We are a consumer brand adding a beginner's folding camera quadcopter to our range, to be built for us under contract.
Buyers are first-time pilots who carry it in a bag, fly outdoors and crash often.

1. Volume: 100,000 a year. Ex-works cost at most 24 US dollars with battery, without remote control.
2. Hover for 12 minutes on one 3.7 V lithium cell, drawing about 24 W.
3. Flying mass 160 g, and in no case 250 g, where US registration starts.
4. Full-throttle lift at least 1.6 times the weight at 3.7 V, for light wind.
5. Folds by hand, with nothing taken off, into our case: 145 x 105 x 90 mm inside.
6. 1080p camera, tilted by remote from level to straight down at 60 degrees a second. A 10 N sideways push must not unseat it.
7. Holds its place indoors without satellites. All-round obstacle sensing must be an option on the same body, so that we can sell two versions.
8. Motors last 300 flights.
9. One landing leg takes five times the drone's weight. An open arm forced past its open position takes 20 N at the motor without breaking. Propellers give way when they hit something.
10. The battery changes by hand, goes in one way only, cannot slide out in flight, and charges outside the drone within 100 minutes from our micro-USB B leads.
11. Dry outdoor use in air up to 35 °C. No wires outside.
12. Blue lights show the nose at dusk. The face carries our two-lens look; only one lens need work.
13. The maker should be an ordinary consumer-electronics contractor: toolroom, sheet-metal presses, moulding, machining, printing and painting, circuit assembly, ultrasonic welding and hand lines, with suppliers of motors, cells, optics, springs, fasteners, rubber and packaging.

---

**1. Rotors large enough for 24 W**

My mass budget is body, boards and obstacle module 60 g, arms 28, motors 27, blades 10, camera 10 and battery 45. That is 180 g, or 1.77 N, so I size for 180 g and not for the 160 g wanted.

Four rotors of 127.6 mm sweep 0.051 m². The ideal hover power is 1.77^1.5 / √(2 × 1.2 × 0.051) = 6.7 W, so 24 W allows an overall efficiency of 28 %. Rotors of 100 mm would shorten the arms, but at that efficiency they need 24 × 127.6/100 = 31 W.

The cell is 1.8 Ah, or 6.7 Wh. Twelve minutes at 24 W take 4.8 Wh and leave a reserve.

Small brushed motors are cheaper, but 300 flights are 60 hours, and brushes wear. I take direct-drive 1204 brushless motors of 4,500 rpm/V, each with two ball bearings. I estimate 0.82 N each at 8,400 rpm and 4.4 A. At 2.1 mN m/A that current means 9.3 mN m, between the motor's 6 lasting and 12 peak, so full throttle is for bursts. Hover needs 9.3 × 0.44 / 0.82 = 5 mN m.

**2. Four long arms in a 145 mm case**

- **Fold axes.** They stand vertical. Arms that fold upward would put up to 0.82 N × 80.5 mm = 66 mN m of thrust on each lock. With vertical axes the hinge bearings carry thrust, and the lock only resists motor torque.
- **Two levels.** The pivots are 73 mm apart fore and aft, while each arm with its motor cup reaches about 88 mm. On one level they would collide. The rear arms' tops are at 24 mm and the front arms' undersides at 38.5 mm. The rear arms fold first, and their blades pass about 1.4 mm below the front hinge housings.
- **Hinged blades.** A rigid rotor on a folded front arm would reach 107 mm behind the body's middle, or 92 mm out to its side. Each blade therefore swings on a shoulder screw with 0.15 mm end play. It lies back when folded, flings out in flight and yields in a crash.

Folded, the drone measures 130 x 93 x 80 mm over blades, battery and obstacle dome.

**3. Hinges that hold open and pass three wires**

Each hub has a 6.4 mm hollow journal above and turns on a 7.4 mm notched post below. The phase wires leave through the journal.

An acetal plunger, pushed by a spring with 8 N, drops into a notch at each end of travel. The notches lie 4° past the stops, so the plunger rests on a flank and presses the arm home with 8 N × 2.8 mm = 22 mN m, against 12 mN m of motor peak. Folding takes 8.6 N × 4.4 mm × tan 39° = 31 mN m without friction and perhaps 60 with it, which is easy by hand. A separate lock button would add pieces at four corners.

With 20 N at the motor, the open stop sees at least 20 × 80.5 / 7.6 = 210 N. A buttress backs each open stop, and a web ties each rear one to the nearest screw boss.

**4. A tilting camera without a gimbal**

A three-axis gimbal needs three motors and their control, which the price rules out. One 2 g servo tilts the camera, and any steadying of the picture is left to software. The pod weighs about 10 g with its centre at most 13 mm off the axis: 1.3 mN m, against 7 mN m lasting.

The yoke's cheeks are 6.1 mm thick outside and cannot hold the servo, 13.5 mm along its shaft, so it lies in the pod with its horn seated in the left cheek. A hollow stub on the right cheek is the other bearing and passes both leads.

The camera gives off 5 V × 0.17 A = 0.85 W in a closed pod. A black aluminium channel spreads this heat to the walls. The second lens is a dummy; a separate downward camera in the belly holds position.

**5. One body for two versions**

The lower shell carries the arms, camera and main board. The upper shell traps the front hubs and the belly cover the rear ones, so the hinges need no pins.

The obstacle module has a spigot with one cut corner, two snap tabs and a four-pole plug. Building it into the upper shell would save a connector, but would need a second shell for the plain version.

The battery slides in at the tail. A rib on its lid fits a groove in the tunnel one way up only, and a square barb holds it until a paddle is pushed.

The open drone stands on two 36 mm front legs and two belly feet. Folded, it tips onto a chin foot that keeps the level camera off the ground.

**6. Making**

- **Shells, battery case and obstacle housing:** moulded ABS, mostly 1.0 to 1.3 mm thick, with draft. Thread-forming screws save inserts.
- **Arms, their covers, camera yoke and pod:** moulded PC-ABS, for toughness and, in the pod, against the encoder's heat. The arms are channels open below, so wires and detent drop in; a zigzag rib resists twist.
- **Blades:** moulded PA6, which bends before it breaks, with 0.6 mm edges.
- **Light lenses and infrared window:** polished PC. **Camera bezel:** polished acrylic.
- **Heat spreader:** stamped aluminium 1050, anodised black.
- **Detent spring:** coiled stainless wire. **Tunnel floor and pads:** die cut.
- **Circuit boards:** FR4, assembled by reflow.
- **Bought:** motors, servo, cameras, lens rings, cell, connectors, receiver, power key and screws.

**7. Wiring**

Twelve 0.8 mm phase wires run inside the arms to the main board. The small plugs have 2, 3, 4 and 5 poles, so none fits another's place. Full throttle draws 4 × 4.4 = 17.6 A; the cell gives 27 A and the battery connector 25 A.

**8. Assembly and service**

1. Screw the motors into the arms, lay the wires, drop in plunger and spring, and close each cover with three screws.
2. Fit light boards, lenses and visor to the lower shell.
3. Close the pod on camera and servo, close the yoke on the pod, and screw it under the deck.
4. Fit battery plug and rear arms, then the belly cover with video board and downward camera.
5. Drop in the front arms, screw down the main board and solder the phase and battery wires from above.
6. Lay the upper shell on its back with button and module socket, plug in its lead, set the body on it and drive six screws.
7. Fit the blades, matching the raised pips of the clockwise corners, then module and battery.

Blades, module and battery change from outside. An arm needs the upper shell opened and three wires unsoldered, and a rear arm the belly cover off as well.

**9. Check against the brief**

- **Volume:** hard moulds and bought modules suit it; capacity to be confirmed.
- **Maker:** the trades listed cover the work, except anodising the heat spreader, for which a supplier must be found.
- **Cost:** not costed; parts, labour and moulds must be added up against the 24 dollars before release. One servo, no inserts and one detent design for four corners serve it.
- **12 minutes at 24 W:** the cell has the energy, but camera and boards take about 4 W, so the rotors must reach 6.7 / 20 = 34 %; to be tested.
- **Mass:** 160 g missed, at about 180 g; below 250 g met. Even a cell cut to the bare 4.8 Wh would save only 36 g × (1 − 4.8 / 6.7) = 10 g, so I ask the buyer whether 180 g will do.
- **Lift:** 4 × 0.82 / 1.77 = 1.85 by estimate; to be tested.
- **Case:** met, 130 x 93 x 80 mm in 145 x 105 x 90 mm.
- **Tilt:** 90° as drawn, but the pod's lower rear edge passes the yoke with only about 0.4 mm to spare. Bearing play and moulding tolerances have yet to be taken off that, and the edge cut back if too little is left; speed to be tested.
- **10 N on the camera:** the yoke spreads an estimated 1.5 mm, plus 0.4 mm of side gap, against 3 mm of engagement; to be tested. The mount is soft, which may show in the picture.
- **Position holding and obstacle sensing:** provided for, the latter as an option; performance to be tested. Selling two versions is missed so far: the plain one still needs a cap over the module's open well, and the cap's shape and its hold in a crash have to be worked out.
- **Motor life:** to be tested.
- **Leg:** 8.8 N sideways at the tip gives about 7 MPa at the root. Upward, the same load, 5 mm beyond the motor's axis, puts 8.8 N × 85.5 mm = 0.75 N m on arm and hinge, whose stress is still to be worked out; shock to be tested.
- **Arm at 20 N:** I expect it to give at 22 to 27 N, with about 2° of lasting set at 20 N; to be tested, and the buttress thickened if it gives sooner.
- **Propellers giving way:** met by the pivots for blows in the rotor's plane; for blows from above or below the blade must bend, to be tested.
- **Battery:** hand change, one way in (a 0.7 mm rib against 0.3 mm of headroom) and positive latch (at least 0.6 mm of square barb) met. Charging takes 1.8 Ah / 1.5 A = 72 minutes plus the taper; to be tested.
- **35 °C:** the camera's encoder may run 48 K above the air on the ground, which is hard on the plastic around it; to be tested. At 35 + 48 = 83 °C ABS comes close to softening, so both pod halves are moulded in PC-ABS like the yoke, at a slightly higher material price. How warm the acrylic bezel, the servo and the enclosed cell get isn't worked out yet.
- **Lights:** fitted; brightness at dusk to be tested.
- **Dry use, hidden wires and two-lens face:** met. Nothing is sealed against rain.

One more weak spot: some arm vibration modes may fall within the rotors' speed range, so first samples need a vibration test.

Still open, and not yet in the model that follows:

- **Buyer's answer on weight:** holds up release of the whole drone, since a no reopens the mass budget.
- **Sums still to be done on cost, tilt clearance, upward leg load and heat:** hold up release of the whole drone too, since each may change parts.
- **Well cap:** holds up the plain version only.

design.py (build123d, millimetres) builds the pieces and their assembly, and ends with product, the parts list, where each made piece names the folder of its shop programs. Its other words: bodies: what moves as one, the first standing still; joins: how the copies of a body hold; joints: a tree, each at 0 in the pose drawn; stops: copies that meet at the end of a range; followers: pushed along until they touch; springs: their two ends; cables: drawn only; order: each copy with the way it comes from, and how far; show: about six seconds of the product at work; limbs: a latch, tab or flap that bends as part of its piece; yearly: how many are made in a year; spec: the ratings, loads, sizes and flows of such a product; drives: what moves each axis; balances: it walks, flies, swims or balances. Part 1 of 3:

FILE: design.py
"""Folding brushless camera quadcopter. The nose points to -y, the drone's own left side is +x."""
import functools
import math

from build123d import *


# ---------------------------------------------------------------- general
WALL, THIN = 1.2, 1.0
DRAFT, TALL_DRAFT, SHUT_DRAFT = 1, 0.6, 3
PLAY = 0.1
GATE_ROOM = 2.2  # a hole that leaves room for the gate mark of the next piece
SIDES = (1, -1)
ADD, CUT, KEEP = Mode.ADD, Mode.SUBTRACT, Mode.INTERSECT
# Thread-forming screws and their seats: thread, pilot, clearance hole, head recess, boss
SHELL_SCREW = dict(d=1.7, pilot=1.35, clear=2.0, recess=3.7, boss=3.8, head=3.2, high=1.4)
SMALL_SCREW = dict(d=1.4, pilot=1.1, clear=1.7, recess=3.1, boss=3.2, head=2.7, high=1.15)
SHELL_SCREW_L, SMALL_SCREW_L, TURRET_SCREW_L = 5, 4, 9

# ---------------------------------------------------------------- arms and hinges
FRONT = dict(pivot=(24.4, -37.3), top=45.5, splay=-27, length=80.5, depth=7, fold=114, hand=1)
REAR = dict(pivot=(24.7, 36), top=24, splay=28.7, length=79, depth=8, fold=116, hand=-1)
ARM_NECK, ARM_SWELL, ARM_EDGE = 9.5, 2, 0.7
SWELL_FROM, SWELL_BEFORE_CUP, SWELL_RAMP = 22, 13.5, 2.5
CUP_D, CUP_H, CUP_BORE, CUP_SEAT = 17.5, 9.5, 15, 2.9
CUP_STEP, STEP_RAMP = 0.7, 1.6  # the top steps down to the cup's rim where the swell ends
CUP_RAMP = (12.5, 7.5)  # where the underside drops to the cup, before the motor's axis
HUB_D, HUB_BORE, COLLAR_D, COLLAR_H = 11, 7.6, 8.4, 0.2
JOURNAL_D, JOURNAL_H, WIRE_WAY = 6.4, 2, 3.4
BEARING_OD, RUN = 9, 0.2
KNUCKLE_R = 7.4
COVER_T, COVER_SCREW, COVER_SCREW_SINK, COVER_RING_H = 1.1, (32, -0.6), 1.5, 3.1
CUP_SCREWS, LEDGES = [(4.1, 60), (3.6, 180)], (30, 90, 150, 210, 270, 330)  # two screws draw the cover's ring onto ledges in the cup
LATTICE_FROM, LATTICE_BAYS = 31.5, 4  # slanting ribs keep the open channel from twisting
PHASE_WIRE, WIRE_LANE, LANE_W = 0.8, 3.1, 2.8  # the cover clamps the wires in a notch of each rib
KEEL = dict(x=(38, 54), y=(-3.1, -1.7), high=0.9)  # a rubbing strip under each front arm
HAND_PIP = dict(d=2, high=0.4, on_blade=(6.5, -0.3, 3.4), before_motor=10.2)
LEG = dict(turn=-48.5, top=(4.6, 7, 8), tip=(7.6, 4.6, 5.8), length=36, draw=4)  # offset from the motor, depth, width
REAR_FOOT = dict(turn=LEG["turn"], top=(3.8, 6, 6.5), tip=(3.9, 5, 5.4), length=6, draw=0)
COVER_DRAFT = 5  # the leg leans, and the mould opens along it, at the angle "draw"
# Detent: a sprung plunger in the arm drops into a notch of the post that the hub turns on, open and folded.
# The notches lie past the stops, so the plunger stays on a flank and presses the arm home
POST_D, POST_H, POST_CORE, NOTCH_DEPTH, NOTCH_FLAT, PAST_STOP = HUB_BORE - RUN, 4, 3, 0.9, 0.7, 4
NOTCH_FLANK, NOTCH_LEAD = 60, 0.55  # half of the notch's angle: about 0.06 N m fold an arm
NOSE_R, PLUNGER_NECK, PLUNGER_BODY, PLUNGER_PIN, PLUNGER_TRAVEL = 1, 2.6, (4, 5), 1.9, (-0.4, 1.1)
DETENT_SPRING = dict(wire=0.5, outer=3.2, active_coils=14, free_length=17, fitted_length=13)  # 8 N fitted
NECK_SOLID, STOP_REACH = 10, 7.6  # from the pivot: where the arm's channel begins, and where its stop ends
NECK_ROOF = 1.6
STOP_WEB_Y = 42.6  # behind this, a web ties each rear arm's open stop to the boss of the screw beside it
NOSE_AT = (NOSE_R + (POST_D / 2 - NOTCH_DEPTH) * math.sin(math.radians(NOTCH_FLANK))) / math.sin(math.radians(NOTCH_FLANK - PAST_STOP))
SPRING_FROM = NECK_SOLID - PLUNGER_TRAVEL[0] + PLUNGER_BODY[0]
SPRING_SEAT = SPRING_FROM + DETENT_SPRING["fitted_length"]

# ---------------------------------------------------------------- motors and blades
BELL_D, MOTOR_H, BELL_SKIRT, BELL_TOP = 15.7, 9.4, 2.6, 1.9
BASE_D, BASE_H, TUBE_D, TUBE_H, FOOT_CIRCLE = 14.6, 2, 5, 6.9, 9
STATOR_D, STACK_Z, STACK_H, TEETH, POLES = 12, 2.8, 4, 9, 12
SHAFT_D, RACE_D, RACE_H, RACE_Z = 1.5, 4, 2, (0.9, 4.9)
MOTOR_THREAD, MOTOR_SCREW_L, FOOT_TURN = 1.6, 3, 0
BLADE_PIVOT, EYE_D, EYE_H, SHOULDER_D, END_PLAY = 4.5, 5.6, 3, 2.4, 0.15
BLADE_HEAD_D, BLADE_HEAD_H, BLADE_THREAD_L = 4.9, 1, 1.8
BLADE_EDGE = 0.6  # blunt for the mould
# from the pivot; leading edge y, z; trailing edge y, z; thickness; camber
BLADE = [(1.5, -2.0, 1.7, 2.0, 1.7, 2.0, 0), (5, -4.2, 3.3, 3.4, 1.2, 1.7, 0.1), (10, -6.4, 4.7, 6.2, 0.5, 1.4, 0.4),
         (16, -7.2, 5.1, 8.2, -0.2, 1.3, 0.6), (26, -7.1, 4.7, 9.2, -0.5, 1.2, 0.7), (36, -6.5, 4.0, 9.0, -0.4, 1.1, 0.6),
         (46, -5.5, 3.3, 7.7, 0.1, 1.0, 0.5), (53, -4.6, 2.8, 6.0, 0.6, 0.9, 0.3), (57.5, -3.9, 2.5, 4.5, 1.0, 0.8, 0.2),
         (59.3, -3.1, 2.3, 3.3, 1.2, 0.8, 0.1)]
AEROFOIL = [(0, 0), (1.33, 1.9), (1.33, 1), (0, 0)]  # shares of camber and thickness at four points along the chord
FRONT_BLADES, REAR_BLADES = 60, 122  # heading of the left rotors' blades

# ---------------------------------------------------------------- body
SEAM, SHELF, LOW, TUNNEL_TOP = 48, 45.8, 14.9, 30.2
DECK = TUNNEL_TOP + WALL
SKIN = 1.3
WAIST, TAIL_HALF, ROOM_HALF, FRONT_WALL, TAIL_END = 17.4, 18, 15.8, -32, 46
TAIL_FROM = (21, 17)  # at the bottom and at the seam
# The hood's half outline at three heights: x, y, corner radius
HOOD = {SEAM: [(11, -70.9, 3), (28.6, -55.9, 3), (29.8, -40, 30), (28.8, -26, 10), (24.6, -18, 0), (19, -11, 0)],
        52: [(10.6, -69.9, 3), (27.6, -55.4, 3), (28.4, -40, 30), (26.8, -26, 10), (22.8, -17.8, 0), (17.8, -11.2, 0)],
        60: [(8.2, -58.5, 2), (21, -51.5, 2), (20.5, -39, 20), (17.5, -26, 8), (15, -16.5, 0), (12, -11.6, 0)]}
# Its crown: y, height in the middle, crease x and z, height at the shoulder
CROWN = [(-72, 54.2, 13.5, 53.6, 54.2), (-60, 55.9, 15.2, 54.6, 54.8), (-48, 57.6, 16.6, 54.9, 54.4),
         (-36, 58.7, 17.4, 55.0, 54.0), (-23, 59.0, 17.6, 55.6, 53.6), (-10, 58.5, 17.6, 56.0, 53.4)]
# The back: y, half width at the seam, edge of the deck x and z, height in the middle
BACK = [(-24, 24.6, 13.6, 56.2, 56.6), (-7, 21.9, 13, 57, 57.4), (18, 17.65, 10.8, 53.7, 54.1), (45.7, 17.6, 9, 50.2, 50.4)]
SCOOP = [(13, -8), (15.5, -16.5, 4), (21.5, -20.6, 2.5), (25.5, -17.5), (25.5, -8)]
SHOULDER = [(25.5, -44), (32, -38.5, 2), (32, -32, 6), (30.6, -24, 2), (23, -19.5)]
SHOULDER_RIDGE = [(24, -41.5), (29.3, -36.5, 2), (29, -31, 6), (27.7, -23.6, 2), (22, -21.8)]  # a second step, above the shoulder
VISOR_SEAM, SEAM_GAP = [(9.3, -63.6), (24.4, -53.4), (34, -51.8)], 0.1
NOZZLE_X, NOZZLE_FROM, NOZZLE_KEEL, NOZZLE_BORE, NOZZLE_Z = 14.9, 31, 44.6, 6, 49.2
NOZZLE = [(19, 2.4, 2), (25, 4.2, 4.7), (31, 4.9, 5.6), (43.4, 5.3, 6.2), (TAIL_END, 4.9, 5.5)]  # y, half width, height
FIN_COUNT, FIN_PITCH, FIN_T, FIN_FROM, FIN_TO, FIN_TOP = 6, 3.4, 1.2, 29, 43.5, 52.6
VENT_FROM, VENT_TO = 31.5, 37.6
BUTTON_Y, BUTTON_D, BUTTON_SEAT, BUTTON_FLANGE, BUTTON_TOP = 1.5, 6.5, 54, 53.6, 56.6
LIGHT_FROM, LIGHT_TO, LIGHT_H, LENS_LIP = 1.6, 19.4, (3.1, 2.4), 0.9
LIGHT_BOARD, LIGHT_BOARD_BACK = (15, 4.6, 1), 4.4
CHEST_HALF, CHEST_R = 8, 7.4
PYLON = [(16, 20.3), (31, 30.6, 6), (31.9, 38.6, 6), (24.2, 45.9, 1), (16, 45.9)]
PYLON_ROOF = {25.6: [(16, 23.5), (30, 31, 4), (30.6, 38.4, 4), (23.6, 45, 1), (16, 45.2)],
              30.4: [(16, 25.8), (25.8, 32, 2), (26.2, 37.6, 2), (21.8, 40.6, 1), (16, 42.4)],
              34.2: [(16, 28), (18.6, 30, 0.5), (18.8, 37.4, 0.5), (18.3, 39, 0.5), (16, 39.6)]}
GUSSET = [(-31, 17), (-43, 37.6), (-31, 37.6)]
BULKHEAD_Y, DECK_WINDOW = -21.8, (6.9, 10.3, -30.2, -24)
NOSE_SCREW, SHELL_SCREWS, TAIL_SCREW = (5, -66.2), [(21.6, -49.6), (20.4, -25.6)], (5.1, 41.6)
TOWER_TOP, TAIL_TOWER_TOP, SOCKET_RING = 48.5, 43, 0.8
BELLY_SCREW, EAR_SCREW, BRACKET_SCREW = (12.2, -26.9), (21.6, 43.3), (3.4, -28.2)
BELLY_TOWER_TOP = 16.5
BELLY = {LOW - WALL: [(7.5, -31, 2), (9.6, -24.6, 1), (15.3, -23, 2), (15.3, 28, 3)],
         6.5: [(5.5, -27.5, 2), (7.6, -23.2, 1), (11.9, -21.6, 1.5), (11.9, 26, 2)]}
BELLY_FOOT, BELLY_FOOT_D = (7.8, 21.5), 5.5
CHIN_FOOT, CHIN_FOOT_D, CHIN_FOOT_Z = (0, -24.5), 4.8, 3  # the folded drone rests on it, with the camera clear of the ground
FLOOR_SHEET, FLOOR_SHEET_Y = (31, 51, 0.25), 2.9  # self-adhesive film parts the pack from the video board and its wires
BELLY_VENTS = dict(count=5, pitch=2.8, w=1.4, y=(-14, 5))
LATCH = dict(tongue=16, root=29.5, tip=47.5, barb=44.5, w=6, high=0.9, crest=0.5, lead=2.2)  # its barb is square, so no pull frees the pack
PADDLE = dict(w=12, t=1.5, low=7, rib_from=38)  # a push of about 7 N toward the nose lowers the barb

# ---------------------------------------------------------------- boards
MAIN_BOARD, MAIN_Y, MAIN_Z = (28, 64, 1), 2, 38
MAIN_HOLES = [(s * 11.3, y) for s in SIDES for y in (-12.5, 16.5)]
BARO_AT, FOAM_PAD, FOAM_CORNER = (5.8, 11), (5, 5, 5), 1
BARO_POST, BARO_POST_TOP = 4.6, 54.3  # the pad is stuck to this post of the canopy, and only its bare face lies on the barometer
KEY_SIZE, KEY_H, KEY_PLUNGER, KEY_TRAVEL = (4.2, 3.2), 2.5, 2, 0.2
PHASE_X, PHASE_Y, SUPPLY_PADS, AERIAL_PAD = (2.9, 7.1, 11.3), 30, [(-2.4, -11.5), (2.4, -11.5)], (-12.6, 10.6)
PLUGS, PLUG_TOP = {"video": (10.9, -4.4), "servo": (10.9, 3.6), "turret": (-10.9, -3.9), "lights": (-10.9, 5.2)}, 4.3
VIDEO_BOARD, VIDEO_Y, VIDEO_Z = (20, 30, 0.8), -5, 11.2
VIDEO_HOLES, VIDEO_LEAD, VIDEO_AERIAL = [(7.4, -17.4), (-7.4, 7.4)], (8.3, -9), (-8.6, -1.5)
FLOW_CAMERA_Y, CAMERA_SQUARE, CAMERA_H = 16, 8, 3
TURRET_BOARD, TURRET_BOARD_Y, TURRET_BOARD_Z = (15, 25, 0.8), -19.9, 70.8
CHARGE_BOARD, CHARGE_Y, CHARGE_Z, CELL_PAD = (27.5, 13.2, 0.8), -13.9, 17.6, (11.5, 2.8)

# ---------------------------------------------------------------- battery
PACK_HALF, PACK_FROM, PACK_TO, PACK_TOP, PACK_CORNER = 15.5, -21.7, 53.5, 29.9, 4.5
CELL, CELL_FROM, CELL_FOAM = (28, 56, 11), -5.9, (20, 40, 0.5)  # double-sided foam tape holds the cell, which has 1.5 of room to swell
GRIP, GRIP_Y = (20, 1.4, 1.4), PACK_TO - 1.5
PACK_VENTS = dict(count=5, pitch=2.6, w=1.3, long=6, at=(-3, -12))  # in floor and lid, for a draught past the charger; its lamp shows through the lid's
PACK_KEY = dict(x=-10.5, w=1.2, high=0.7, room=0.3)  # a rib on the lid runs in a groove of the tunnel, so the pack enters one way up only
GROOVE_TOP = PACK_TOP + PACK_KEY["high"] + RUN
APRON, BOARD_STOP = dict(half=10, low=19.8), CHARGE_Y + CHARGE_BOARD[1] / 2 + PLAY  # a wall and two steps between charge board and cell
HOOK = dict(w=5, long=5.2, barb=0.35, lead=1.1)
LAMP_AT, NTC_PAD, NTC_PITCH = (-0.4, -0.6), (5.2, 0.2), 1.8  # on the charge board
PLUG_X, PLUG_W, PLUG_H, PLUG_L, POLE_PITCH, BLADE_CONTACT = -6.5, 10, 5, 7, 5, (0.6, 3, 5)
PLUG_NECK, PLUG_FLANGE = 8, 1
USB_X, USB_MOUTH = 7, (8.4, 3.4)  # micro-USB B

# ---------------------------------------------------------------- camera
TILT_Y, TILT_Z, TILT_RANGE = -63, 26, 90
POD = [(10.2, -17.2, 3), (11.9, -1, 20), (11.9, 12.8, 3)]  # half outline about the tilt axis: x, z, radius
POD_FRONT, POD_BACK, POD_EDGE = 13, 10, 1.1
POD_SCREWS, POD_BORE, BEZEL_GATE = [(-6.9, 5.2), (-6.9, -9.2), (6.2, -13.9)], 6.2, (-3.5, -0.3)
PILOT_D, PILOT_H, DOWEL_D, DOWEL_H = 3, 0.8, 1.5, 1.2  # spigots round the screws, and dowels, line the halves up
ENCODER_BOARD = (12, 11, 1.6)  # behind the camera's holder
FACE_SLOT = dict(at=(8.9, -1), size=(2.8, 1), turn=-35, deep=0.4)
UPPER_PANE = [(7.8, 0, 1.5), (9.4, 11, 1.2)]
LOWER_PANE = [(6.6, -13, 1.5), (7, -2, 0.6)]
BEZEL_T, MAIN_LENS, MAIN_LENS_D, SECOND_LENS, SECOND_LENS_D = 1, (2.6, 5.6), 8, (0, -8), 6.4
ENCODER_BACK = BEZEL_T + WALL - POD_FRONT + CAMERA_H + 1 + ENCODER_BOARD[2]
SERVO_RIB, RIB_NOTCH = (-2.6, -1.6), (-2.4, 6.4)  # the rib's two faces, and the ends of its notch
# An aluminium channel on the encoder's back leads its heat to the pod's walls; its waist sits in the rib's notch
SPREADER = dict(t=0.4, radius=0.4, half=8.4, flank=-4.8, foot=(-7.2, 4.1), shoulders=(7.4, -11.6), ends=(3.6, -0.3), wall_gap=0.4)
SPREADER_Z = (POD[2][1] - THIN - SPREADER["wall_gap"], POD[0][1] + THIN + SPREADER["wall_gap"])
CHEEK_D, CHEEK_IN, CHEEK_OUT = 17.8, 12.3, 18.4
YOKE_Z, YOKE_Y, YOKE_OUT = (20, 30), (-44.8, -39.6), (17.9, 16.9)
BARREL_D, BARREL_Z, YOKE_SCREW, YOKE_DOWEL = 12.4, 25, (-36.3, 21.8), (-36.3, 28.6)
SHANK = dict(half=6.6, wall=1.3, y=(FRONT_WALL - 0.9, -23.8), low=20, roof=26, top=27.6)  # a channel, open below, is screwed to two ribs under the deck
LEAD_WINDOW = (2.9, 22.6, 25.8)  # half width, sill and head
SERVO, SERVO_END, SERVO_FACE = (13.5, 6.6, 14.5), 3.3, 9.2  # along its shaft, thick, long
HORN_HUB, HORN_ARM, HORN_X = 5.2, (6.4, 2.8), (14.2, 15.8)
PIVOT_DEPTH = 3  # the stub reaches so far into the pod, and the horn into its cheek, that a push on the pod's side frees neither
LUG_R, LUG, LUG_SPARE = 6, (1.6, 1.8), 4

# ---------------------------------------------------------------- turret
SEAT_Z, WELL_Z, TURRET_Y = 56.6, 51.6, -22
TURRET_FOOT, FOOT_TOP, NECK_IN, NECK_Z = (24.6, 29.8), 66.6, 4.9, 62.8
HEAD_SEAM, HEAD_TOP, HEAD_SLOPE = 69.4, 74.3, -0.14  # the top's height at y = 0
HEAD = [(0, -38.8, 40), (12.6, -37.2, 1.5), (12.4, -23, 20), (8.8, -3, 2)]
HEAD_BROW = [(0, -36.3, 40), (11.4, -35, 1.5), (11.1, -23, 20), (8.1, -3.4, 2)]
HEAD_CROWN = [(0, -35.2, 40), (10.4, -34, 1.2), (8.8, -23, 20), (5.4, -4.4, 1.5)]
EYE_Z, EYE_RING, EYE_BORE, SIDE_EYE_Y, SIDE_EYE_X, REAR_EYE_Y = 72.9, 4.2, 2.2, -28.5, 10, -5.6
WINDOW, WINDOW_Z, WINDOW_BACK, WINDOW_FLARE = (15.8, 7), 74.2, -33.7, 25
DOME_Y, DOME_D = -23, 5
TURRET_SCREWS = [(0, -27.2), (0, -15.2)]
FOOT_DOWELS, HEAD_DOWEL = [(-4.5, -27.2), (4.5, -15.2)], (9.9, -33.3)
SPIGOT_HALF, SPIGOT_END, SKIRT_ROOF = TURRET_FOOT[0] / 2 - NECK_IN, WELL_Z + 0.2, 60.4
TAB = dict(w=6, slit=1.1, eye=(3.4, 1.7), eye_z=54.75)  # two of them hold the turret with about 20 N
WELL_BARB = dict(w=3, high=0.47, z=(53.85, 54.3, 54.5, 55.4))  # root, crest and root again
DOME_MIDDLE = 77.8
STAND_OFF, SHROUD_Z = (4, 2), 73.8  # the receiver's black stand-off and a tube of the cap keep the emitters' light off it
WINDOW_GATE, FOOT_GATE = (5, WINDOW_Z), (4.5, -27.2)
PIN_PITCH, PINS, SOCKET, HEADER_Y = 2, 4, (8.4, 2.6, 4.6), -19.8  # 2 mm pin header
PIN_TIP, GUIDE_Z = SPIGOT_END + 1.8, 60.8  # the pins end inside the spigot, and the foot holds their lower insulator
SOCKET_LEAD = (7, 2.9)  # the window that passes the socket's four cores and their JST SH plug of five poles

ALONG_X, ALONG_Y = Plane.YZ, Plane.XZ  # sketches (y, z) raised along +x, and (x, z) raised along -y


# ================================================================ features
def both(half):
    """A symmetric outline from its half on +x."""
    return list(half) + [(-c[0], *c[1:]) for c in reversed(half) if c[0]]


def flip(corners, side):
    return [(side * c[0], *c[1:]) for c in corners]


def rect(x0, x1, y0, y1, r=0):
    return [(x0, y0, r), (x1, y0, r), (x1, y1, r), (x0, y1, r)]


def centred(w, h, x=0, y=0, r=0):
    return rect(x - w / 2, x + w / 2, y - h / 2, y + h / 2, r)


def polar(at, r, angle):
    return at[0] + r * math.cos(math.radians(angle)), at[1] + r * math.sin(math.radians(angle))


def lean(height, draft=DRAFT):
    return abs(height) * math.tan(math.radians(draft))


def outline(corners, z=0, inset=0, plane=Plane.XY, slope=(0, 0)):
    """A sketch through corners (x, y, radius), moved in by inset, at the height z, sloping along x and y."""
    points = [Vector(c[0], c[1]) for c in corners]
    sense = 1 if sum(a.cross(b).Z for a, b in zip(points, points[1:] + points[:1])) > 0 else -1
    lift = lambda p: plane.from_local_coords((p.X, p.Y, z + slope[0] * p.X + slope[1] * p.Y))
    bends = []
    for k, p in enumerate(points):
        into, out = (p - points[k - 1]).normalized(), (points[(k + 1) % len(points)] - p).normalized()
        inward = Vector(-into.Y - out.Y, into.X + out.X) * (sense / (1 + into.dot(out)))
        p, turn = p + inward * inset, math.atan2(into.cross(out).Z, into.dot(out))
        convex = math.copysign(1, turn) * sense
        if len(corners[k]) > 2 and corners[k][2]:
            r = max(corners[k][2] - convex * inset, 0.2)
            run, rise = r * math.tan(abs(turn) / 2), r / math.cos(turn / 2) - r
            bends.append([lift(q) for q in (p - into * run, p + inward.normalized() * (convex * rise), p + out * run)])
        else:
            bends.append([lift(p)])
    edges = []
    for bend, following in zip(bends, bends[1:] + bends[:1]):
        if len(bend) > 1:
            edges.append(Edge.make_three_point_arc(*bend))
        edges.append(Edge.make_line(bend[-1], following[0]))
    return Face(Wire(edges))


def tiers(corners, levels, plane=Plane.XY, mode=ADD):
    """An outline lofted through levels (height, inset)."""
    loft([outline(corners, z, inset, plane) for z, inset in levels], ruled=True, mode=mode)


def prism(corners, z0, z1, draft=DRAFT, inset=0, plane=Plane.XY, mode=ADD):
    """An outline raised from z0 to z1, narrowing by the draft."""
    tiers(corners, [(z0, inset), (z1, inset + math.copysign(lean(z1 - z0, draft), draft))], plane, mode)


def round_off(at, steps, plane=Plane.XY, mode=ADD):
    """A round feature at (x, y), revolved through steps (diameter, height)."""
    centre = Plane(plane.from_local_coords((at[0], at[1], 0)), x_dir=plane.x_dir, z_dir=plane.z_dir)
    profile = [(0, 0, steps[0][1]), *((d / 2, 0, z) for d, z in steps), (0, 0, steps[-1][1])]
    revolve(Face(Wire.make_polygon([centre.from_local_coords(p) for p in profile])), Axis(centre.origin, centre.z_dir), mode=mode)


def post(at, d, z0, z1, draft=DRAFT, plane=Plane.XY, mode=ADD):
    """A boss or hole from z0 to z1, narrowing by the draft."""
    round_off(at, [(d, z0), (d - 2 * math.copysign(lean(z1 - z0, draft), draft), z1)], plane, mode)


def pilot(at, screw, face, depth, plane=Plane.XY):
    """The blind hole of a thread-forming screw, with a lead-in."""
    round_off(at, [(screw["pilot"] + 0.4, face), (screw["pilot"], face + math.copysign(0.2, depth)), (screw["pilot"], face + depth)], plane, CUT)


def tower(at, screw, outside, top, floor=1.1, draft=TALL_DRAFT):
    """A hollow seat that sinks a screw's head from the outer face to one floor short of top."""
    way = math.copysign(1, top - outside)
    post(at, screw["recess"] + 2 * THIN, top, outside + 0.4 * way, -draft)
    post(at, screw["recess"], top - floor * way, outside - way, -draft, mode=CUT)
    post(at, screw["clear"] + 0.05, top - floor * way, top + 0.1 * way, draft + DRAFT, mode=CUT)


def locating_ring(at, screw, top):
    """A socket on a tower, which locates the other shell's boss."""
    with BuildPart() as ring:
        post(at, screw["recess"] + 2 * THIN + 0.3, top - 2, top + SOCKET_RING, 0)
        post(at, screw["recess"] + THIN, top - 2, top, 0, mode=CUT)
        round_off(at, [(screw["boss"] + 0.2, top), (screw["boss"] + 0.24, top + SOCKET_RING)], mode=CUT)
    return ring.part


def dowel(at, face, way, plane=Plane.XY):
    round_off(at, [(DOWEL_D, face), (DOWEL_D - 0.03, face + way * (DOWEL_H - 0.2)), (DOWEL_D - 0.4, face + way * DOWEL_H)], plane)


def dowel_hole(at, face, way, plane=Plane.XY):
    post(at, DOWEL_D + PLAY, face, face + way * (DOWEL_H + 0.3), TALL_DRAFT, plane, CUT)


def pairs(*places):
    return [(s * x, y) for x, y in places for s in SIDES]


def handed(piece, about):
    with BuildPart() as other:
        add(piece)
        mirror(about=about, mode=Mode.REPLACE)
    return other.part


# ================================================================ hinges
def heading(angle, side):
    return angle if side > 0 else 180 - angle


def underside(arm):
    return arm["top"] - arm["depth"]


def ear_of(arm):
    """Height of the floor under a hub."""
    return LOW if arm is REAR else underside(arm) - PLAY


def folded(arm):
    return arm["splay"] + arm["hand"] * arm["fold"]


def sweep_of(arm, reach=16):
    """What the left arm's neck sweeps between its two stops."""
    half, hand = ARM_NECK / 2 + 0.03, arm["hand"]
    opened, shut = polar(arm["pivot"], half, arm["splay"] - 90 * hand), polar(arm["pivot"], half, folded(arm) + 90 * hand)
    return [opened, polar(opened, reach, arm["splay"]), polar(arm["pivot"], 1.6 * reach, (arm["splay"] + folded(arm)) / 2), polar(shut, reach, folded(arm)), shut, arm["pivot"]]


def stop_block(arm, back_to):
    """Plan of the buttress behind the left arm's open stop."""
    opened, hand = sweep_of(arm)[0], arm["hand"]
    toe, heel = (polar(polar(opened, along, arm["splay"]), 0.3, arm["splay"] + 90 * hand) for along in (STOP_REACH, 4.6))
    return [heel, toe, polar(toe, 1.8, arm["splay"] - 90 * hand), back_to]


def journal_seat(arm, side, roof):
    """The bore that a journal runs in, with the wires' way out toward the body."""
    at, face = (side * arm["pivot"][0], arm["pivot"][1]), arm["top"] + COLLAR_H + PLAY
    bore = JOURNAL_D + RUN
    round_off(at, [(bore + 0.6, face - 0.01), (bore, face + 0.3), (bore, face + JOURNAL_H), (WIRE_WAY + 1, face + JOURNAL_H + 0.3), (WIRE_WAY - 0.2, roof)], mode=CUT)
    prism(flip(rect(arm["pivot"][0] - BEARING_OD / 2 - 1, arm["pivot"][0], at[1] - WIRE_WAY / 2, at[1] + WIRE_WAY / 2), side), face - 0.01, roof, mode=CUT)


def hinge_post(arm, side):
    """The notched post that a hub turns on."""
    at, z = (side * arm["pivot"][0], arm["pivot"][1]), underside(arm) - PLAY
    top, taper = z + POST_H, 2 * lean(POST_H, TALL_DRAFT)
    with BuildPart() as pivot:
        round_off(at, [(POST_D, z - 0.5), (POST_D, z), (POST_D - taper, top - 0.4), (POST_D - taper - 0.8, top)])
        spread = math.tan(math.radians(NOTCH_FLANK))
        for angle in (arm["splay"] - arm["hand"] * PAST_STOP, folded(arm) + arm["hand"] * PAST_STOP):
            facing = Plane((*at, 0), x_dir=(*polar((0, 0), 1, heading(angle, side)), 0))
            sections = []
            for level, lead_in in ((z, 0), (top - 1, 0), (top + 0.01, NOTCH_LEAD)):  # it slopes at the top, to push the plunger back as the arm goes on
                half = NOTCH_FLAT / 2
                floor = POST_D / 2 - NOTCH_DEPTH + half / spread - lead_in
                notch = [(floor, -half), (floor + 1.6, -half - 1.6 * spread), (floor + 1.6, half + 1.6 * spread), (floor, half)]
                sections.append(outline(notch, level, lean(COVER_T + 2 * PLAY, TALL_DRAFT) - lean(level - z, TALL_DRAFT), facing))
            loft(sections, ruled=True, mode=CUT)
        if arm is REAR:  # this collar also locates the belly cover in the knuckle
            round_off(at, [(HUB_D + RUN, LOW - 0.5), (HUB_D + RUN, z - 0.6), (HUB_D - 0.4, z - 0.3), (HUB_D - 1.6, z - 0.3), (HUB_D - 1.6, z)])
        post(at, POST_CORE, top, z, mode=CUT)
    return pivot.part


def plunger_z(arm):
    """The plunger's axis, below the arm's top."""
    return COVER_T + PLAY + DETENT_SPRING["outer"] / 2 - arm["depth"]


def make_detent_plunger():
    """Along +x from the pivot; its tail pin guides the spring and ends the travel."""
    shoulder, half, high = SPRING_FROM - PLUNGER_BODY[0], PLUNGER_NECK / 2, DETENT_SPRING["outer"]
    with BuildPart() as plunger:
        with BuildSketch():
            with Locations((NOSE_AT, 0)):
                Circle(NOSE_R)
            add(outline([(NOSE_AT - NOSE_R / 2, -0.86 * NOSE_R), (NOSE_AT + 0.3, -half), (shoulder, -half), (shoulder, half), (NOSE_AT + 0.3, half), (NOSE_AT - NOSE_R / 2, 0.86 * NOSE_R)]))
            add(outline(rect(shoulder, SPRING_FROM, -PLUNGER_BODY[1] / 2, PLUNGER_BODY[1] / 2)))
        extrude(amount=high / 2, both=True)
        tip = SPRING_SEAT - PLUNGER_TRAVEL[1]
        round_off((0, 0), [(PLUNGER_PIN, SPRING_FROM), (PLUNGER_PIN, tip - 0.3), (PLUNGER_PIN - 0.6, tip)], ALONG_X)
    return plunger.part


def make_detent_spring():
    with BuildPart() as spring:
        post((0, 0), DETENT_SPRING["outer"], 0, DETENT_SPRING["fitted_length"], 0)
        Hole(DETENT_SPRING["outer"] / 2 - DETENT_SPRING["wire"])
    return spring.part


# ================================================================ arms, along +x from the pivot, top at z = 0
def beam_plan(arm, start=0):
    half, end = ARM_NECK / 2, arm["length"]
    wide, last = half + ARM_SWELL, end - SWELL_BEFORE_CUP
    return [(start, -half), (end - 10, -half, 4), (end - 4, -half - 2.4), (end - 4, half + 2.4), (end - 10, half, 1), (last + 1.6, half),
            (last, wide), (SWELL_FROM, wide), (SWELL_FROM - SWELL_RAMP, half), (start, half)]


def under_arm(arm, rise=0):
    """Side view of all that lies below the arm's underside, raised by rise."""
    end = arm["length"]
    return [(-30, rise - arm["depth"]), (end - CUP_RAMP[0], rise - arm["depth"]), (end - CUP_RAMP[1], rise - CUP_H), (end + 30, rise - CUP_H), (end + 30, -70), (-30, -70)]


def over_cup(arm, drop=0):
    """Side view of all that lies above the step before the cup, lowered by drop."""
    end = arm["length"]
    start = end - SWELL_BEFORE_CUP - drop / 2
    return [(start, 5), (start, -drop), (start + STEP_RAMP, -drop - CUP_STEP), (end + 30, -drop - CUP_STEP), (end + 30, 5)]


def cover_screws(arm):
    """In the beam and in the cup: the place, the cover's outer face there, and the ceiling that the boss hangs from."""
    return [(COVER_SCREW, -arm["depth"], -WALL)] + [(polar((arm["length"], 0), *at), -CUP_H, -CUP_SEAT - WALL) for at in CUP_SCREWS]


def lattice(arm):
    """Plan of the rib that zigzags from wall to wall."""
    near, far = WALL / 2 + 0.15 - ARM_NECK / 2, ARM_NECK / 2 + ARM_SWELL - WALL / 2 - 0.15
    bay = (arm["length"] - SWELL_BEFORE_CUP - WALL - LATTICE_FROM) / LATTICE_BAYS
    half = THIN / 2 * math.hypot(1, (far - near) / bay) * 0.9
    line = [(LATTICE_FROM + k * bay, near if k % 2 else far) for k in range(LATTICE_BAYS + 1)]
    return [(x, y + half) for x, y in line] + [(x, y - half) for x, y in reversed(line)]


def hand_pip(at, z):
    round_off(at, [(HAND_PIP["d"] + 0.4, z - 0.6), (HAND_PIP["d"], z), (HAND_PIP["d"] - 0.6, z + HAND_PIP["high"])])


def motor_holes(at=(0, 0)):
    return [polar(at, FOOT_CIRCLE / 2, FOOT_TURN + 120 * k) for k in range(3)]


def lead_way(arm, mode):
    """The window from the cup into the channel."""
    end = arm["length"]
    prism(rect(end - CUP_D / 2 - 1.5, end - 5.4, -WIRE_WAY / 2, WIRE_WAY / 2), -CUP_SEAT - WALL - 0.1, -WALL - CUP_STEP, SHUT_DRAFT, mode=mode)


def arm_body(arm):
    depth, motor, web = arm["depth"], (arm["length"], 0), CUP_SEAT + WALL
    low = -CUP_H - 0.5
    with BuildPart() as body:
        tiers(beam_plan(arm), [(low, -lean(low + depth)), (-ARM_EDGE, lean(depth - ARM_EDGE)), (0, lean(depth) + ARM_EDGE)])
        post(motor, CUP_D, low, 0)
        round_off((0, 0), [(HUB_D + 2 * lean(low + depth, TALL_DRAFT), low), (HUB_D - 2 * lean(depth, TALL_DRAFT), 0), (COLLAR_D + 2 * COLLAR_H, 0), (COLLAR_D, COLLAR_H),
                           (JOURNAL_D, COLLAR_H), (JOURNAL_D, JOURNAL_H - 0.3), (JOURNAL_D - 0.6, JOURNAL_H)])
        # wire channel and cup, open below
        with BuildPart(mode=CUT):
            prism(beam_plan(arm, NECK_SOLID - WALL), low, -WALL, inset=WALL - lean(low + depth))
            prism(over_cup(arm, WALL), -20, 20, 0, plane=ALONG_Y, mode=CUT)
            post(motor, CUP_BORE + 2 * WALL, -web, 0, -DRAFT, mode=CUT)
            post(motor, CUP_D - 2 * WALL + 2 * lean(low + CUP_H - COVER_T, COVER_DRAFT), low, -web, COVER_DRAFT)
            with BuildPart(mode=CUT):
                prism(lattice(arm), COVER_T + PLAY - depth, 0, -TALL_DRAFT)
                prism(centred(2 * motor[0], LANE_W, y=WIRE_LANE), low, COVER_T + PHASE_WIRE - depth, SHUT_DRAFT, inset=-lean(CUP_H - depth + 2, SHUT_DRAFT), mode=CUT)
            for angle in LEDGES:
                prism(rect(CUP_BORE / 2 - 1.6, CUP_D / 2, -THIN / 2, THIN / 2), COVER_T + COVER_RING_H - CUP_H, -web, -DRAFT, plane=Plane((*motor, 0), x_dir=(*polar((0, 0), 1, angle), 0)), mode=CUT)
        prism(over_cup(arm), -20, 20, 0, plane=ALONG_Y, mode=CUT)
        post(motor, CUP_BORE, 0, -CUP_SEAT, mode=CUT)
        lead_way(arm, CUT)
        post(motor, RACE_D - 1, -CUP_SEAT, -web, mode=CUT)
        for at in motor_holes(motor):
            post(at, MOTOR_THREAD + 0.35, -CUP_SEAT, -web, mode=CUT)
        # hollow hub and its gate, which guides the plunger's neck and lets the wires pass above it
        round_off((0, 0), [(HUB_BORE + 0.6, -depth), (HUB_BORE, 0.3 - depth), (HUB_BORE - 2 * lean(depth - WALL, TALL_DRAFT), -WALL),
                           (WIRE_WAY + 1, -WALL), (WIRE_WAY, 0.6 - WALL), (WIRE_WAY - 0.1, JOURNAL_H)], mode=CUT)
        gate, ceiling = (PLUNGER_NECK + RUN) / 2, plunger_z(arm) + DETENT_SPRING["outer"] / 2 + PLAY
        prism(rect(2.5, NECK_SOLID + 1, -gate, gate), low, -NECK_ROOF, TALL_DRAFT, inset=-lean(low - ceiling, TALL_DRAFT), mode=CUT)
        for s in SIDES:  # ledges over the plunger's body
            prism(rect(NECK_SOLID - 0.5, SPRING_FROM + 1, s * (gate + 0.05), s * (gate + 1.05)), ceiling, -0.5, 0)
        prism(rect(SPRING_SEAT, SPRING_SEAT + WALL, 0.5 - ARM_NECK / 2, 1.7), COVER_T - depth, -0.5, -TALL_DRAFT, inset=lean(ceiling + depth - COVER_T, TALL_DRAFT))
        for at, outside, root in cover_screws(arm):
            face = outside + COVER_SCREW_SINK + THIN
            post(at, SMALL_SCREW["boss"], face, root + 0.4, -DRAFT)
            pilot(at, SMALL_SCREW, face, SMALL_SCREW_L - THIN + 0.2)
        prism(under_arm(arm), -20, 20, 0, plane=ALONG_Y, mode=CUT)
    return body.part


def leg_sections(arm, leg, wall=0):
    plane = Plane((arm["length"], 0, -CUP_H), x_dir=(*polar((0, 0), 1, leg["turn"]), 0))
    (top, deep, wide), (tip, tip_deep, tip_wide) = leg["top"], leg["tip"]
    if wall:
        return [outline(centred(deep - 0.3, wide, top - 0.15, r=2.3), COVER_T + 0.1, wall, plane), outline(centred(tip_deep, tip_wide, tip, r=1.7), WALL - leg["length"], wall, plane)]
    foot = centred(tip_deep, tip_wide, tip, r=1.7)
    return [outline(centred(deep, wide, top, r=2.3), 0, 0, plane), outline(foot, 0.5 - leg["length"], 0, plane), outline(foot, -leg["length"], 0.5, plane)]


def arm_cover(arm, leg):
    depth, motor, gap = arm["depth"], (arm["length"], 0), WALL + PLAY + 0.05
    with BuildPart() as cover:
        prism(beam_plan(arm, NECK_SOLID - WALL + PLAY), -CUP_H - 1, 0, 0, inset=gap)
        post(motor, CUP_D - 2 * WALL - PLAY, -CUP_H - 1, 0, 0)
        prism(under_arm(arm, COVER_T), -20, 20, 0, plane=ALONG_Y, mode=KEEP)
        prism(under_arm(arm), -20, 20, 0, plane=ALONG_Y, mode=CUT)
        along_leg = Plane((*motor, 0), x_dir=(*polar((0, 0), 1, leg["turn"]), 0))
        with BuildPart():  # a ring that seats the leg in the cup, open over the leg's hollow; two ribs carry the leg's walls on to the screws
            foot, d = COVER_T - CUP_H, CUP_D - 2 * WALL - PLAY
            post(motor, d, foot, foot + COVER_RING_H, COVER_DRAFT)
            post(motor, d - 2 * (THIN + lean(COVER_RING_H, COVER_DRAFT)), foot + COVER_RING_H, foot, COVER_DRAFT, mode=CUT)
            half = leg["top"][2] / 2 - WALL + PLAY
            for s in SIDES:
                prism(rect(-1.8, 5.4, s * half, s * (half + WALL)), foot, COVER_SCREW_SINK + THIN - PLAY - CUP_H, COVER_DRAFT, plane=along_leg)
            prism(rect(0, CUP_D, -half, half), foot, 0, -COVER_DRAFT, plane=along_leg, mode=CUT)
        if arm is FRONT:
            prism(rect(*KEEL["x"], *KEEL["y"], 0.5), 0.1 - depth, -depth - KEEL["high"], 2 * COVER_DRAFT)
        loft(leg_sections(arm, leg), ruled=True)
        loft(leg_sections(arm, leg, WALL), ruled=True, mode=CUT)
        for at, outside, _ in cover_screws(arm):
            tower(at, SMALL_SCREW, outside, outside + COVER_SCREW_SINK + THIN, THIN, COVER_DRAFT)
    return cover.part


def clockwise_arm(arm):
    with BuildPart() as marked:
        add(arm_body(arm))
        hand_pip((arm["length"] - HAND_PIP["before_motor"], 0), -CUP_STEP)
    return marked.part


def make_front_left_arm():
    return clockwise_arm(FRONT)


def make_front_right_arm():
    return handed(arm_body(FRONT), Plane.XZ)


def make_rear_right_arm():
    return clockwise_arm(REAR)


def make_rear_left_arm():
    return handed(arm_body(REAR), Plane.XZ)


@functools.cache
def make_front_left_leg_cover():
    return arm_cover(FRONT, LEG)


def make_front_right_leg_cover():
    return handed(make_front_left_leg_cover(), Plane.XZ)


@functools.cache
def make_rear_right_arm_cover():
    return arm_cover(REAR, REAR_FOOT)


def make_rear_left_arm_cover():
    return handed(make_rear_right_arm_cover(), Plane.XZ)


# ================================================================ blades, along +x from the pivot, on the bell's top
def blade_line(row, side):
    """Bezier points of the upper (1) or lower (-1) face of a section, or of its camber line (0)."""
    x, lead_y, lead_z, trail_y, trail_z, thick, camber = row
    return [Vector(x, lead_y + (trail_y - lead_y) * k / 3, lead_z + (trail_z - lead_z) * k / 3 + arch * camber + side * (BLADE_EDGE + (thick - BLADE_EDGE) * swell) / 2)
            for k, (arch, swell) in enumerate(AEROFOIL)]


def blade_section(row):
    upper, lower = blade_line(row, 1), blade_line(row, -1)[::-1]
    return Face(Wire([Edge.make_bezier(*upper), Edge.make_line(upper[-1], lower[0]), Edge.make_bezier(*lower), Edge.make_line(lower[-1], upper[0])]))


@functools.cache
def blade_body():
    with BuildPart() as blade:
        loft([blade_section(row) for row in BLADE])
        round_off((0, 0), [(EYE_D - 0.1, 0), (EYE_D, BLADE[0][2]), (EYE_D - 0.1, EYE_H)])
        Hole((SHOULDER_D + RUN) / 2)
    return blade.part


def make_clockwise_propeller_blade():
    with BuildPart() as blade:
        add(blade_body())
        hand_pip(HAND_PIP["on_blade"][:2], HAND_PIP["on_blade"][2])
    return blade.part


def make_anticlockwise_propeller_blade():
    return handed(blade_body(), Plane.XZ)


# ================================================================ upper shell and visor, in place
def crown_section(row, wall):
    y, top, crease_x, crease_z, shoulder_z = row
    at = lambda x, z: Vector(x, y, z - wall)
    edge = 34
    corners = [at(crease_x, crease_z), at(edge, 2 * shoulder_z - crease_z), at(edge, 40), at(-edge, 40), at(-edge, 2 * shoulder_z - crease_z), at(-crease_x, crease_z)]
    dome = [corners[-1], at(-0.6 * crease_x, top - 0.25 * (top - crease_z)), at(0, top), at(0.6 * crease_x, top - 0.25 * (top - crease_z)), corners[0]]
    return Face(Wire([Edge.make_spline(dome), *(Edge.make_line(a, b) for a, b in zip(corners, corners[1:]))]))


def back_section(row, wall, y=None):
    at_y, half, deck_x, deck_z, top = row
    at = lambda x, z: Vector(x, at_y if y is None else y, z)
    side = [(deck_x - 0.35 * wall, deck_z - wall), (half - 0.3 - 0.95 * wall, SEAM + 1.3 - 0.5 * wall), (half - wall, SEAM - bool(wall))]
    corners = [at(x, z) for x, z in both(side)]
    return Face(Wire([Edge.make_three_point_arc(corners[-1], at(0, top - wall), corners[0]), *(Edge.make_line(a, b) for a, b in zip(corners, corners[1:]))]))


def nozzle_section(row, side, wall):
    y, half, high = row
    plane = Plane((side * NOZZLE_X, y, SEAM - 0.02 * bool(wall)), x_dir=(1, 0, 0), z_dir=(0, -1, 0))
    half, high = half - wall, high - wall
    arch = [(half, 0), (0.9 * half, 0.52 * high), (0.55 * half, 0.88 * high), (0, high)]
    points = [plane.from_local_coords(p) for p in both(arch)]
    return Face(Wire([Edge.make_spline(points), Edge.make_line(points[-1], points[0])]))


@functools.cache
def canopy(wall=0):
    """The outer body above the seam or, with wall, the room inside it."""
    with BuildPart() as body:
        loft([outline(both(half), z - 0.65 * wall, 0.88 * wall) for z, half in HOOD.items()], ruled=True)
        loft([crown_section(row, wall) for row in CROWN], mode=KEEP)
        for s in SIDES:
            tiers(flip(SCOOP, s), [(SEAM - 2, 0.6 - wall), (62, -1 - wall)], mode=CUT)
        loft([back_section(row, wall, row[0] - wall if row is BACK[-1] else None) for row in BACK], ruled=True)
        for s in SIDES:
            tiers(flip(SHOULDER, s), [(SEAM - bool(wall), wall), (SEAM + 1.6 - 0.5 * wall, 0.2 + wall), (SEAM + 3.4 - wall, 1.8 + 0.5 * wall)])
            tiers(flip(SHOULDER_RIDGE, s), [(SEAM + 0.5 - 1.5 * bool(wall), wall), (SEAM + 4.4 - 0.5 * wall, 0.3 + wall), (SEAM + 5.3 - wall, 1.3 + 0.5 * wall)])
            loft([nozzle_section(row, s, wall) for row in (NOZZLE[1:3] if wall else NOZZLE)], ruled=True)
            if wall:
                prism(flip(rect(NOZZLE_X - 5, 25, NOZZLE_FROM, 50), s), 60, SEAM - 2, mode=CUT)
        # the flat seat of the turret's foot
        prism(centred(*TURRET_FOOT, y=TURRET_Y, r=3), SEAT_Z - wall, 62, -DRAFT, inset=-0.15 - wall, mode=CUT)
    return body.part


def visor_zone(gap):
    """All that lies ahead of the visor's seam, less gap."""
    with BuildPart() as zone:
        prism(both(VISOR_SEAM + [(34, -80)]), SEAM, 60, math.copysign(DRAFT, gap), inset=gap)
    return zone.part

def cheek_plane(side):
    """On the visor's cheek: x along it from the nose, y up from the seam, z outward on the left cheek."""
    start, end = (Vector(side * c[0], c[1], SEAM) for c in HOOD[SEAM][:2])
    along = (end - start).normalized()
    return Plane(start, x_dir=along, z_dir=along.cross(Vector(0, 0, 1)))


def light_outline(grow=0):
    return [(LIGHT_FROM - grow, 0), (LIGHT_TO + grow, 0), (LIGHT_TO - 0.8 + grow, LIGHT_H[1] + grow, 0.8), (LIGHT_FROM + 0.3 - grow, LIGHT_H[0] + grow, 0.8)]


def hinge_gap(side):
    """Where the shelf is open over a front hinge."""
    x, y = FRONT["pivot"]
    stop = sweep_of(FRONT)
    return flip([stop[0], stop[1], (stop[1][0], y + CHEST_HALF + 0.3), (x - 4.3, y + CHEST_HALF + 0.3), (x - 4.3, y)], side)


def across_barb(section, side, mode=ADD):
    prism(flip(section, side), -TURRET_Y - WELL_BARB["w"] / 2, -TURRET_Y + WELL_BARB["w"] / 2, 0, plane=ALONG_Y, mode=mode)


def under_barb(side, mode):
    """The window through which the mould reaches a barb of the turret's well."""
    (root, crest, *_), tip, low = WELL_BARB["z"], SPIGOT_HALF - WELL_BARB["high"], WELL_Z - WALL - 0.5
    across_barb([(tip - 0.4, low), (SPIGOT_HALF + 2, low), (SPIGOT_HALF + 2, root), (SPIGOT_HALF, root), (tip, crest)], side, mode)


def make_upper_shell():
    screw, (x, y) = SHELL_SCREW, FRONT["pivot"]
    with BuildPart() as shell:
        add(canopy())
        with BuildPart(mode=CUT):
            add(canopy(SKIN))
            for at in pairs(*SHELL_SCREWS):
                post(at, screw["boss"], SEAM - 2, 60, -TALL_DRAFT, mode=CUT)
            for s in SIDES:
                post((s * x, y), BEARING_OD, SHELF, 60, -DRAFT, mode=CUT)
                prism(flip(rect(x + 2, 40, y - 4.8, y), s), SHELF, 60, -DRAFT, mode=CUT)
            post((0, BUTTON_Y), BUTTON_D + 2 * WALL + 0.3, BUTTON_SEAT, 60, -DRAFT, mode=CUT)
        add(visor_zone(-SEAM_GAP), mode=CUT)
        for at in pairs(*SHELL_SCREWS):
            post(at, screw["boss"] + 1, SEAM - 1, TOWER_TOP, 0, mode=CUT)
            pilot(at, screw, TOWER_TOP, 4.4)
        with BuildPart():
            face = MAIN_Z + MAIN_BOARD[2] + FOAM_PAD[2]
            post(BARO_AT, BARO_POST, face, BARO_POST_TOP, -TALL_DRAFT)
            post(BARO_AT, BARO_POST - 2 * THIN, face, BARO_POST_TOP, TALL_DRAFT, mode=CUT)
        for at in pairs(TAIL_SCREW):
            post(at, screw["boss"], TAIL_TOWER_TOP, 50.3, -DRAFT)
            pilot(at, screw, TAIL_TOWER_TOP, 4.6)
        for s in SIDES:
            # bearing of the front hinge, and the skirt above the arm
            post((s * x, y), BEARING_OD - RUN, SHELF, SEAM + 0.5, -DRAFT)
            journal_seat(FRONT, s, 52)
            with BuildPart():
                tiers(flip(SHOULDER, s), [(SHELF, 0), (SEAM, 0)])
                with BuildPart(mode=CUT):
                    tiers(flip(SHOULDER, s), [(SHELF, SKIN), (SEAM, SKIN)])
                    prism(flip(rect(0, 40, -60, y), s), SHELF, SEAM, 0, mode=CUT)
                prism(hinge_gap(s), SHELF, SEAM, 0, inset=0.2, mode=KEEP)
                prism(flip(rect(0, x + 3.5, -60, 0), s), SHELF, SEAM, 0, mode=CUT)
            # keel and bore of the tail nozzle, which lets the cooling air out
            loft([outline(flip(rect(NOZZLE_X - NOZZLE[2][1] + 0.1, NOZZLE_X + NOZZLE[2][1], NOZZLE_FROM, TAIL_END), s), SEAM),
                  outline(flip(rect(NOZZLE_X - 3.6, NOZZLE_X + 3, NOZZLE_FROM + 0.6, TAIL_END), s), NOZZLE_KEEL)], ruled=True)
            post((s * NOZZLE_X, NOZZLE_Z), NOZZLE_BORE, -TAIL_END, 0.5 - NOZZLE_FROM, 2, ALONG_Y, CUT)
        for k in range(FIN_COUNT):
            at = (k - (FIN_COUNT - 1) / 2) * FIN_PITCH
            with BuildPart():
                prism(centred(FIN_T, FIN_TO - FIN_FROM, at, (FIN_FROM + FIN_TO) / 2), FIN_TOP, SEAM + 1, -DRAFT)
                add(canopy(SKIN / 2), mode=CUT)
            if k:
                prism(centred(FIN_PITCH - FIN_T - 0.3, VENT_TO - VENT_FROM, at - FIN_PITCH / 2, (VENT_FROM + VENT_TO) / 2), FIN_TOP, SEAM + 1, SHUT_DRAFT, mode=CUT)
        # keyed well for the turret's spigot, with a pocket for its socket
        prism(turret_spigot(), SEAT_Z - 0.5, WELL_Z - WALL, inset=-WALL)
        tiers(turret_spigot(), [(WELL_Z, lean(SEAT_Z - WELL_Z)), (SEAT_Z - 0.4, lean(0.4)), (SEAT_Z, -0.4)], mode=CUT)
        pocket = centred(SOCKET[0] + RUN, SOCKET_LEAD[1], y=HEADER_Y)
        prism(pocket, WELL_Z, WELL_Z + 1.5, inset=-THIN - PLAY)
        prism(pocket, WELL_Z, WELL_Z + 2, -DRAFT, mode=CUT)
        prism(centred(*SOCKET_LEAD, y=HEADER_Y), WELL_Z - 2, WELL_Z, 0, mode=CUT)
        for s in SIDES:
            across_barb(list(zip((SPIGOT_HALF, SPIGOT_HALF - WELL_BARB["high"], SPIGOT_HALF - WELL_BARB["high"], SPIGOT_HALF), WELL_BARB["z"])), s)
            under_barb(s, CUT)
        post((0, BUTTON_Y), BUTTON_D + 0.3, BUTTON_SEAT - 1, 58, -DRAFT, mode=CUT)
    return shell.part


def make_nose_visor():
    with BuildPart() as visor:
        add(canopy())
        with BuildPart(mode=CUT):
            add(canopy(SKIN))
            for at in pairs(NOSE_SCREW):
                post(at, SHELL_SCREW["boss"], TOWER_TOP, 60, -TALL_DRAFT, mode=CUT)
        add(visor_zone(SEAM_GAP), mode=KEEP)
        for at in pairs(NOSE_SCREW):
            pilot(at, SHELL_SCREW, TOWER_TOP, 4.4)
        for s in SIDES:
            prism(light_outline(PLAY), -2.4 * s, s, 0, plane=cheek_plane(s), mode=CUT)
    return visor.part


@functools.cache
def make_left_light_lens():
    """In the plane of the cheek."""
    with BuildPart() as lens:
        tiers(light_outline(), [(-2.1, 0), (-0.5, 0.02), (0.05, 0.45)])
        prism(rect(LIGHT_FROM - 0.4, LIGHT_TO + 0.4, -LENS_LIP, 2), -2.1, -2.1 - THIN, 0)
    return lens.part


def make_right_light_lens():
    return handed(make_left_light_lens(), Plane.XY)


def make_power_button():
    key_top = MAIN_Z + MAIN_BOARD[2] + KEY_H
    with BuildPart() as button:
        round_off((0, 0), [(2.6, key_top), (2.9, BUTTON_FLANGE - THIN), (BUTTON_D + 2, BUTTON_FLANGE - THIN), (BUTTON_D + 2, BUTTON_FLANGE),
                           (BUTTON_D, BUTTON_FLANGE), (BUTTON_D - 0.1, BUTTON_TOP - 0.4), (BUTTON_D - 0.9, BUTTON_TOP)])
        round_off((0, 0), [(BUTTON_D - 1.8, BUTTON_TOP), (1.5, BUTTON_TOP - 0.5)], mode=CUT)
    return button.part


# ================================================================ lower shell and belly cover, in place
def shelf_plan():
    return both(HOOD[SEAM][:2] + [(29.5, -42.4), *SHOULDER[1:4], (24.6, -20.6), (BACK[1][1], BACK[1][0]), (WAIST + 0.1, TAIL_FROM[1] + 1.8)])


def shelf_room_plan():
    return both(HOOD[SEAM][:2] + [(29.5, -42.4), (29.5, -26), (24.2, -21.5), (BACK[1][1], BACK[1][0]), (19, 6)])


def chest_plan():
    x, y = FRONT["pivot"]
    return centred(2 * (x + KNUCKLE_R), 2 * CHEST_HALF, y=y, r=CHEST_R)


@functools.cache
def pylon(side, wall=0):
    """The housing of a rear hinge or, with wall, the room inside it."""
    with BuildPart() as housing:
        prism(flip(PYLON, side), LOW - bool(wall), min(PYLON_ROOF) - wall, inset=wall)
        loft([outline(flip(corners, side), z - 0.9 * wall - 0.2 * bool(wall) * (z == min(PYLON_ROOF)), 0.8 * wall if z < 32 else 0.3 * wall) for z, corners in PYLON_ROOF.items()], ruled=True)
    return housing.part


def rear_wire_way(side, grow=0):
    """The slot that leads a rear motor's wires from the journal up through the deck."""
    x, y = REAR["pivot"]
    with BuildPart() as way:
        prism(flip(rect(ROOM_HALF - 2.4, x - 2, y - WIRE_WAY / 2, y + WIRE_WAY / 2), side), 33.5, LOW - 1, -TALL_DRAFT, inset=-grow)
        prism(flip([(0, 0), (x, 0), (x, 29.2), (ROOM_HALF + 1.6, 32.9), (0, 32.9)], side), -50, 0, 0, inset=-grow, plane=ALONG_Y, mode=KEEP)
    return way.part


def plug_window():
    return rect(PLUG_X - PLUG_NECK / 2 - PLAY / 2, PLUG_X + PLUG_NECK / 2 + PLAY / 2, BULKHEAD_Y - WALL - 0.5, BULKHEAD_Y + 0.5)


def key_groove(end=TAIL_END + 2):
    return centred(PACK_KEY["w"] + 2 * PACK_KEY["room"], end - BULKHEAD_Y - 1, PACK_KEY["x"], (end + BULKHEAD_Y + 1) / 2)
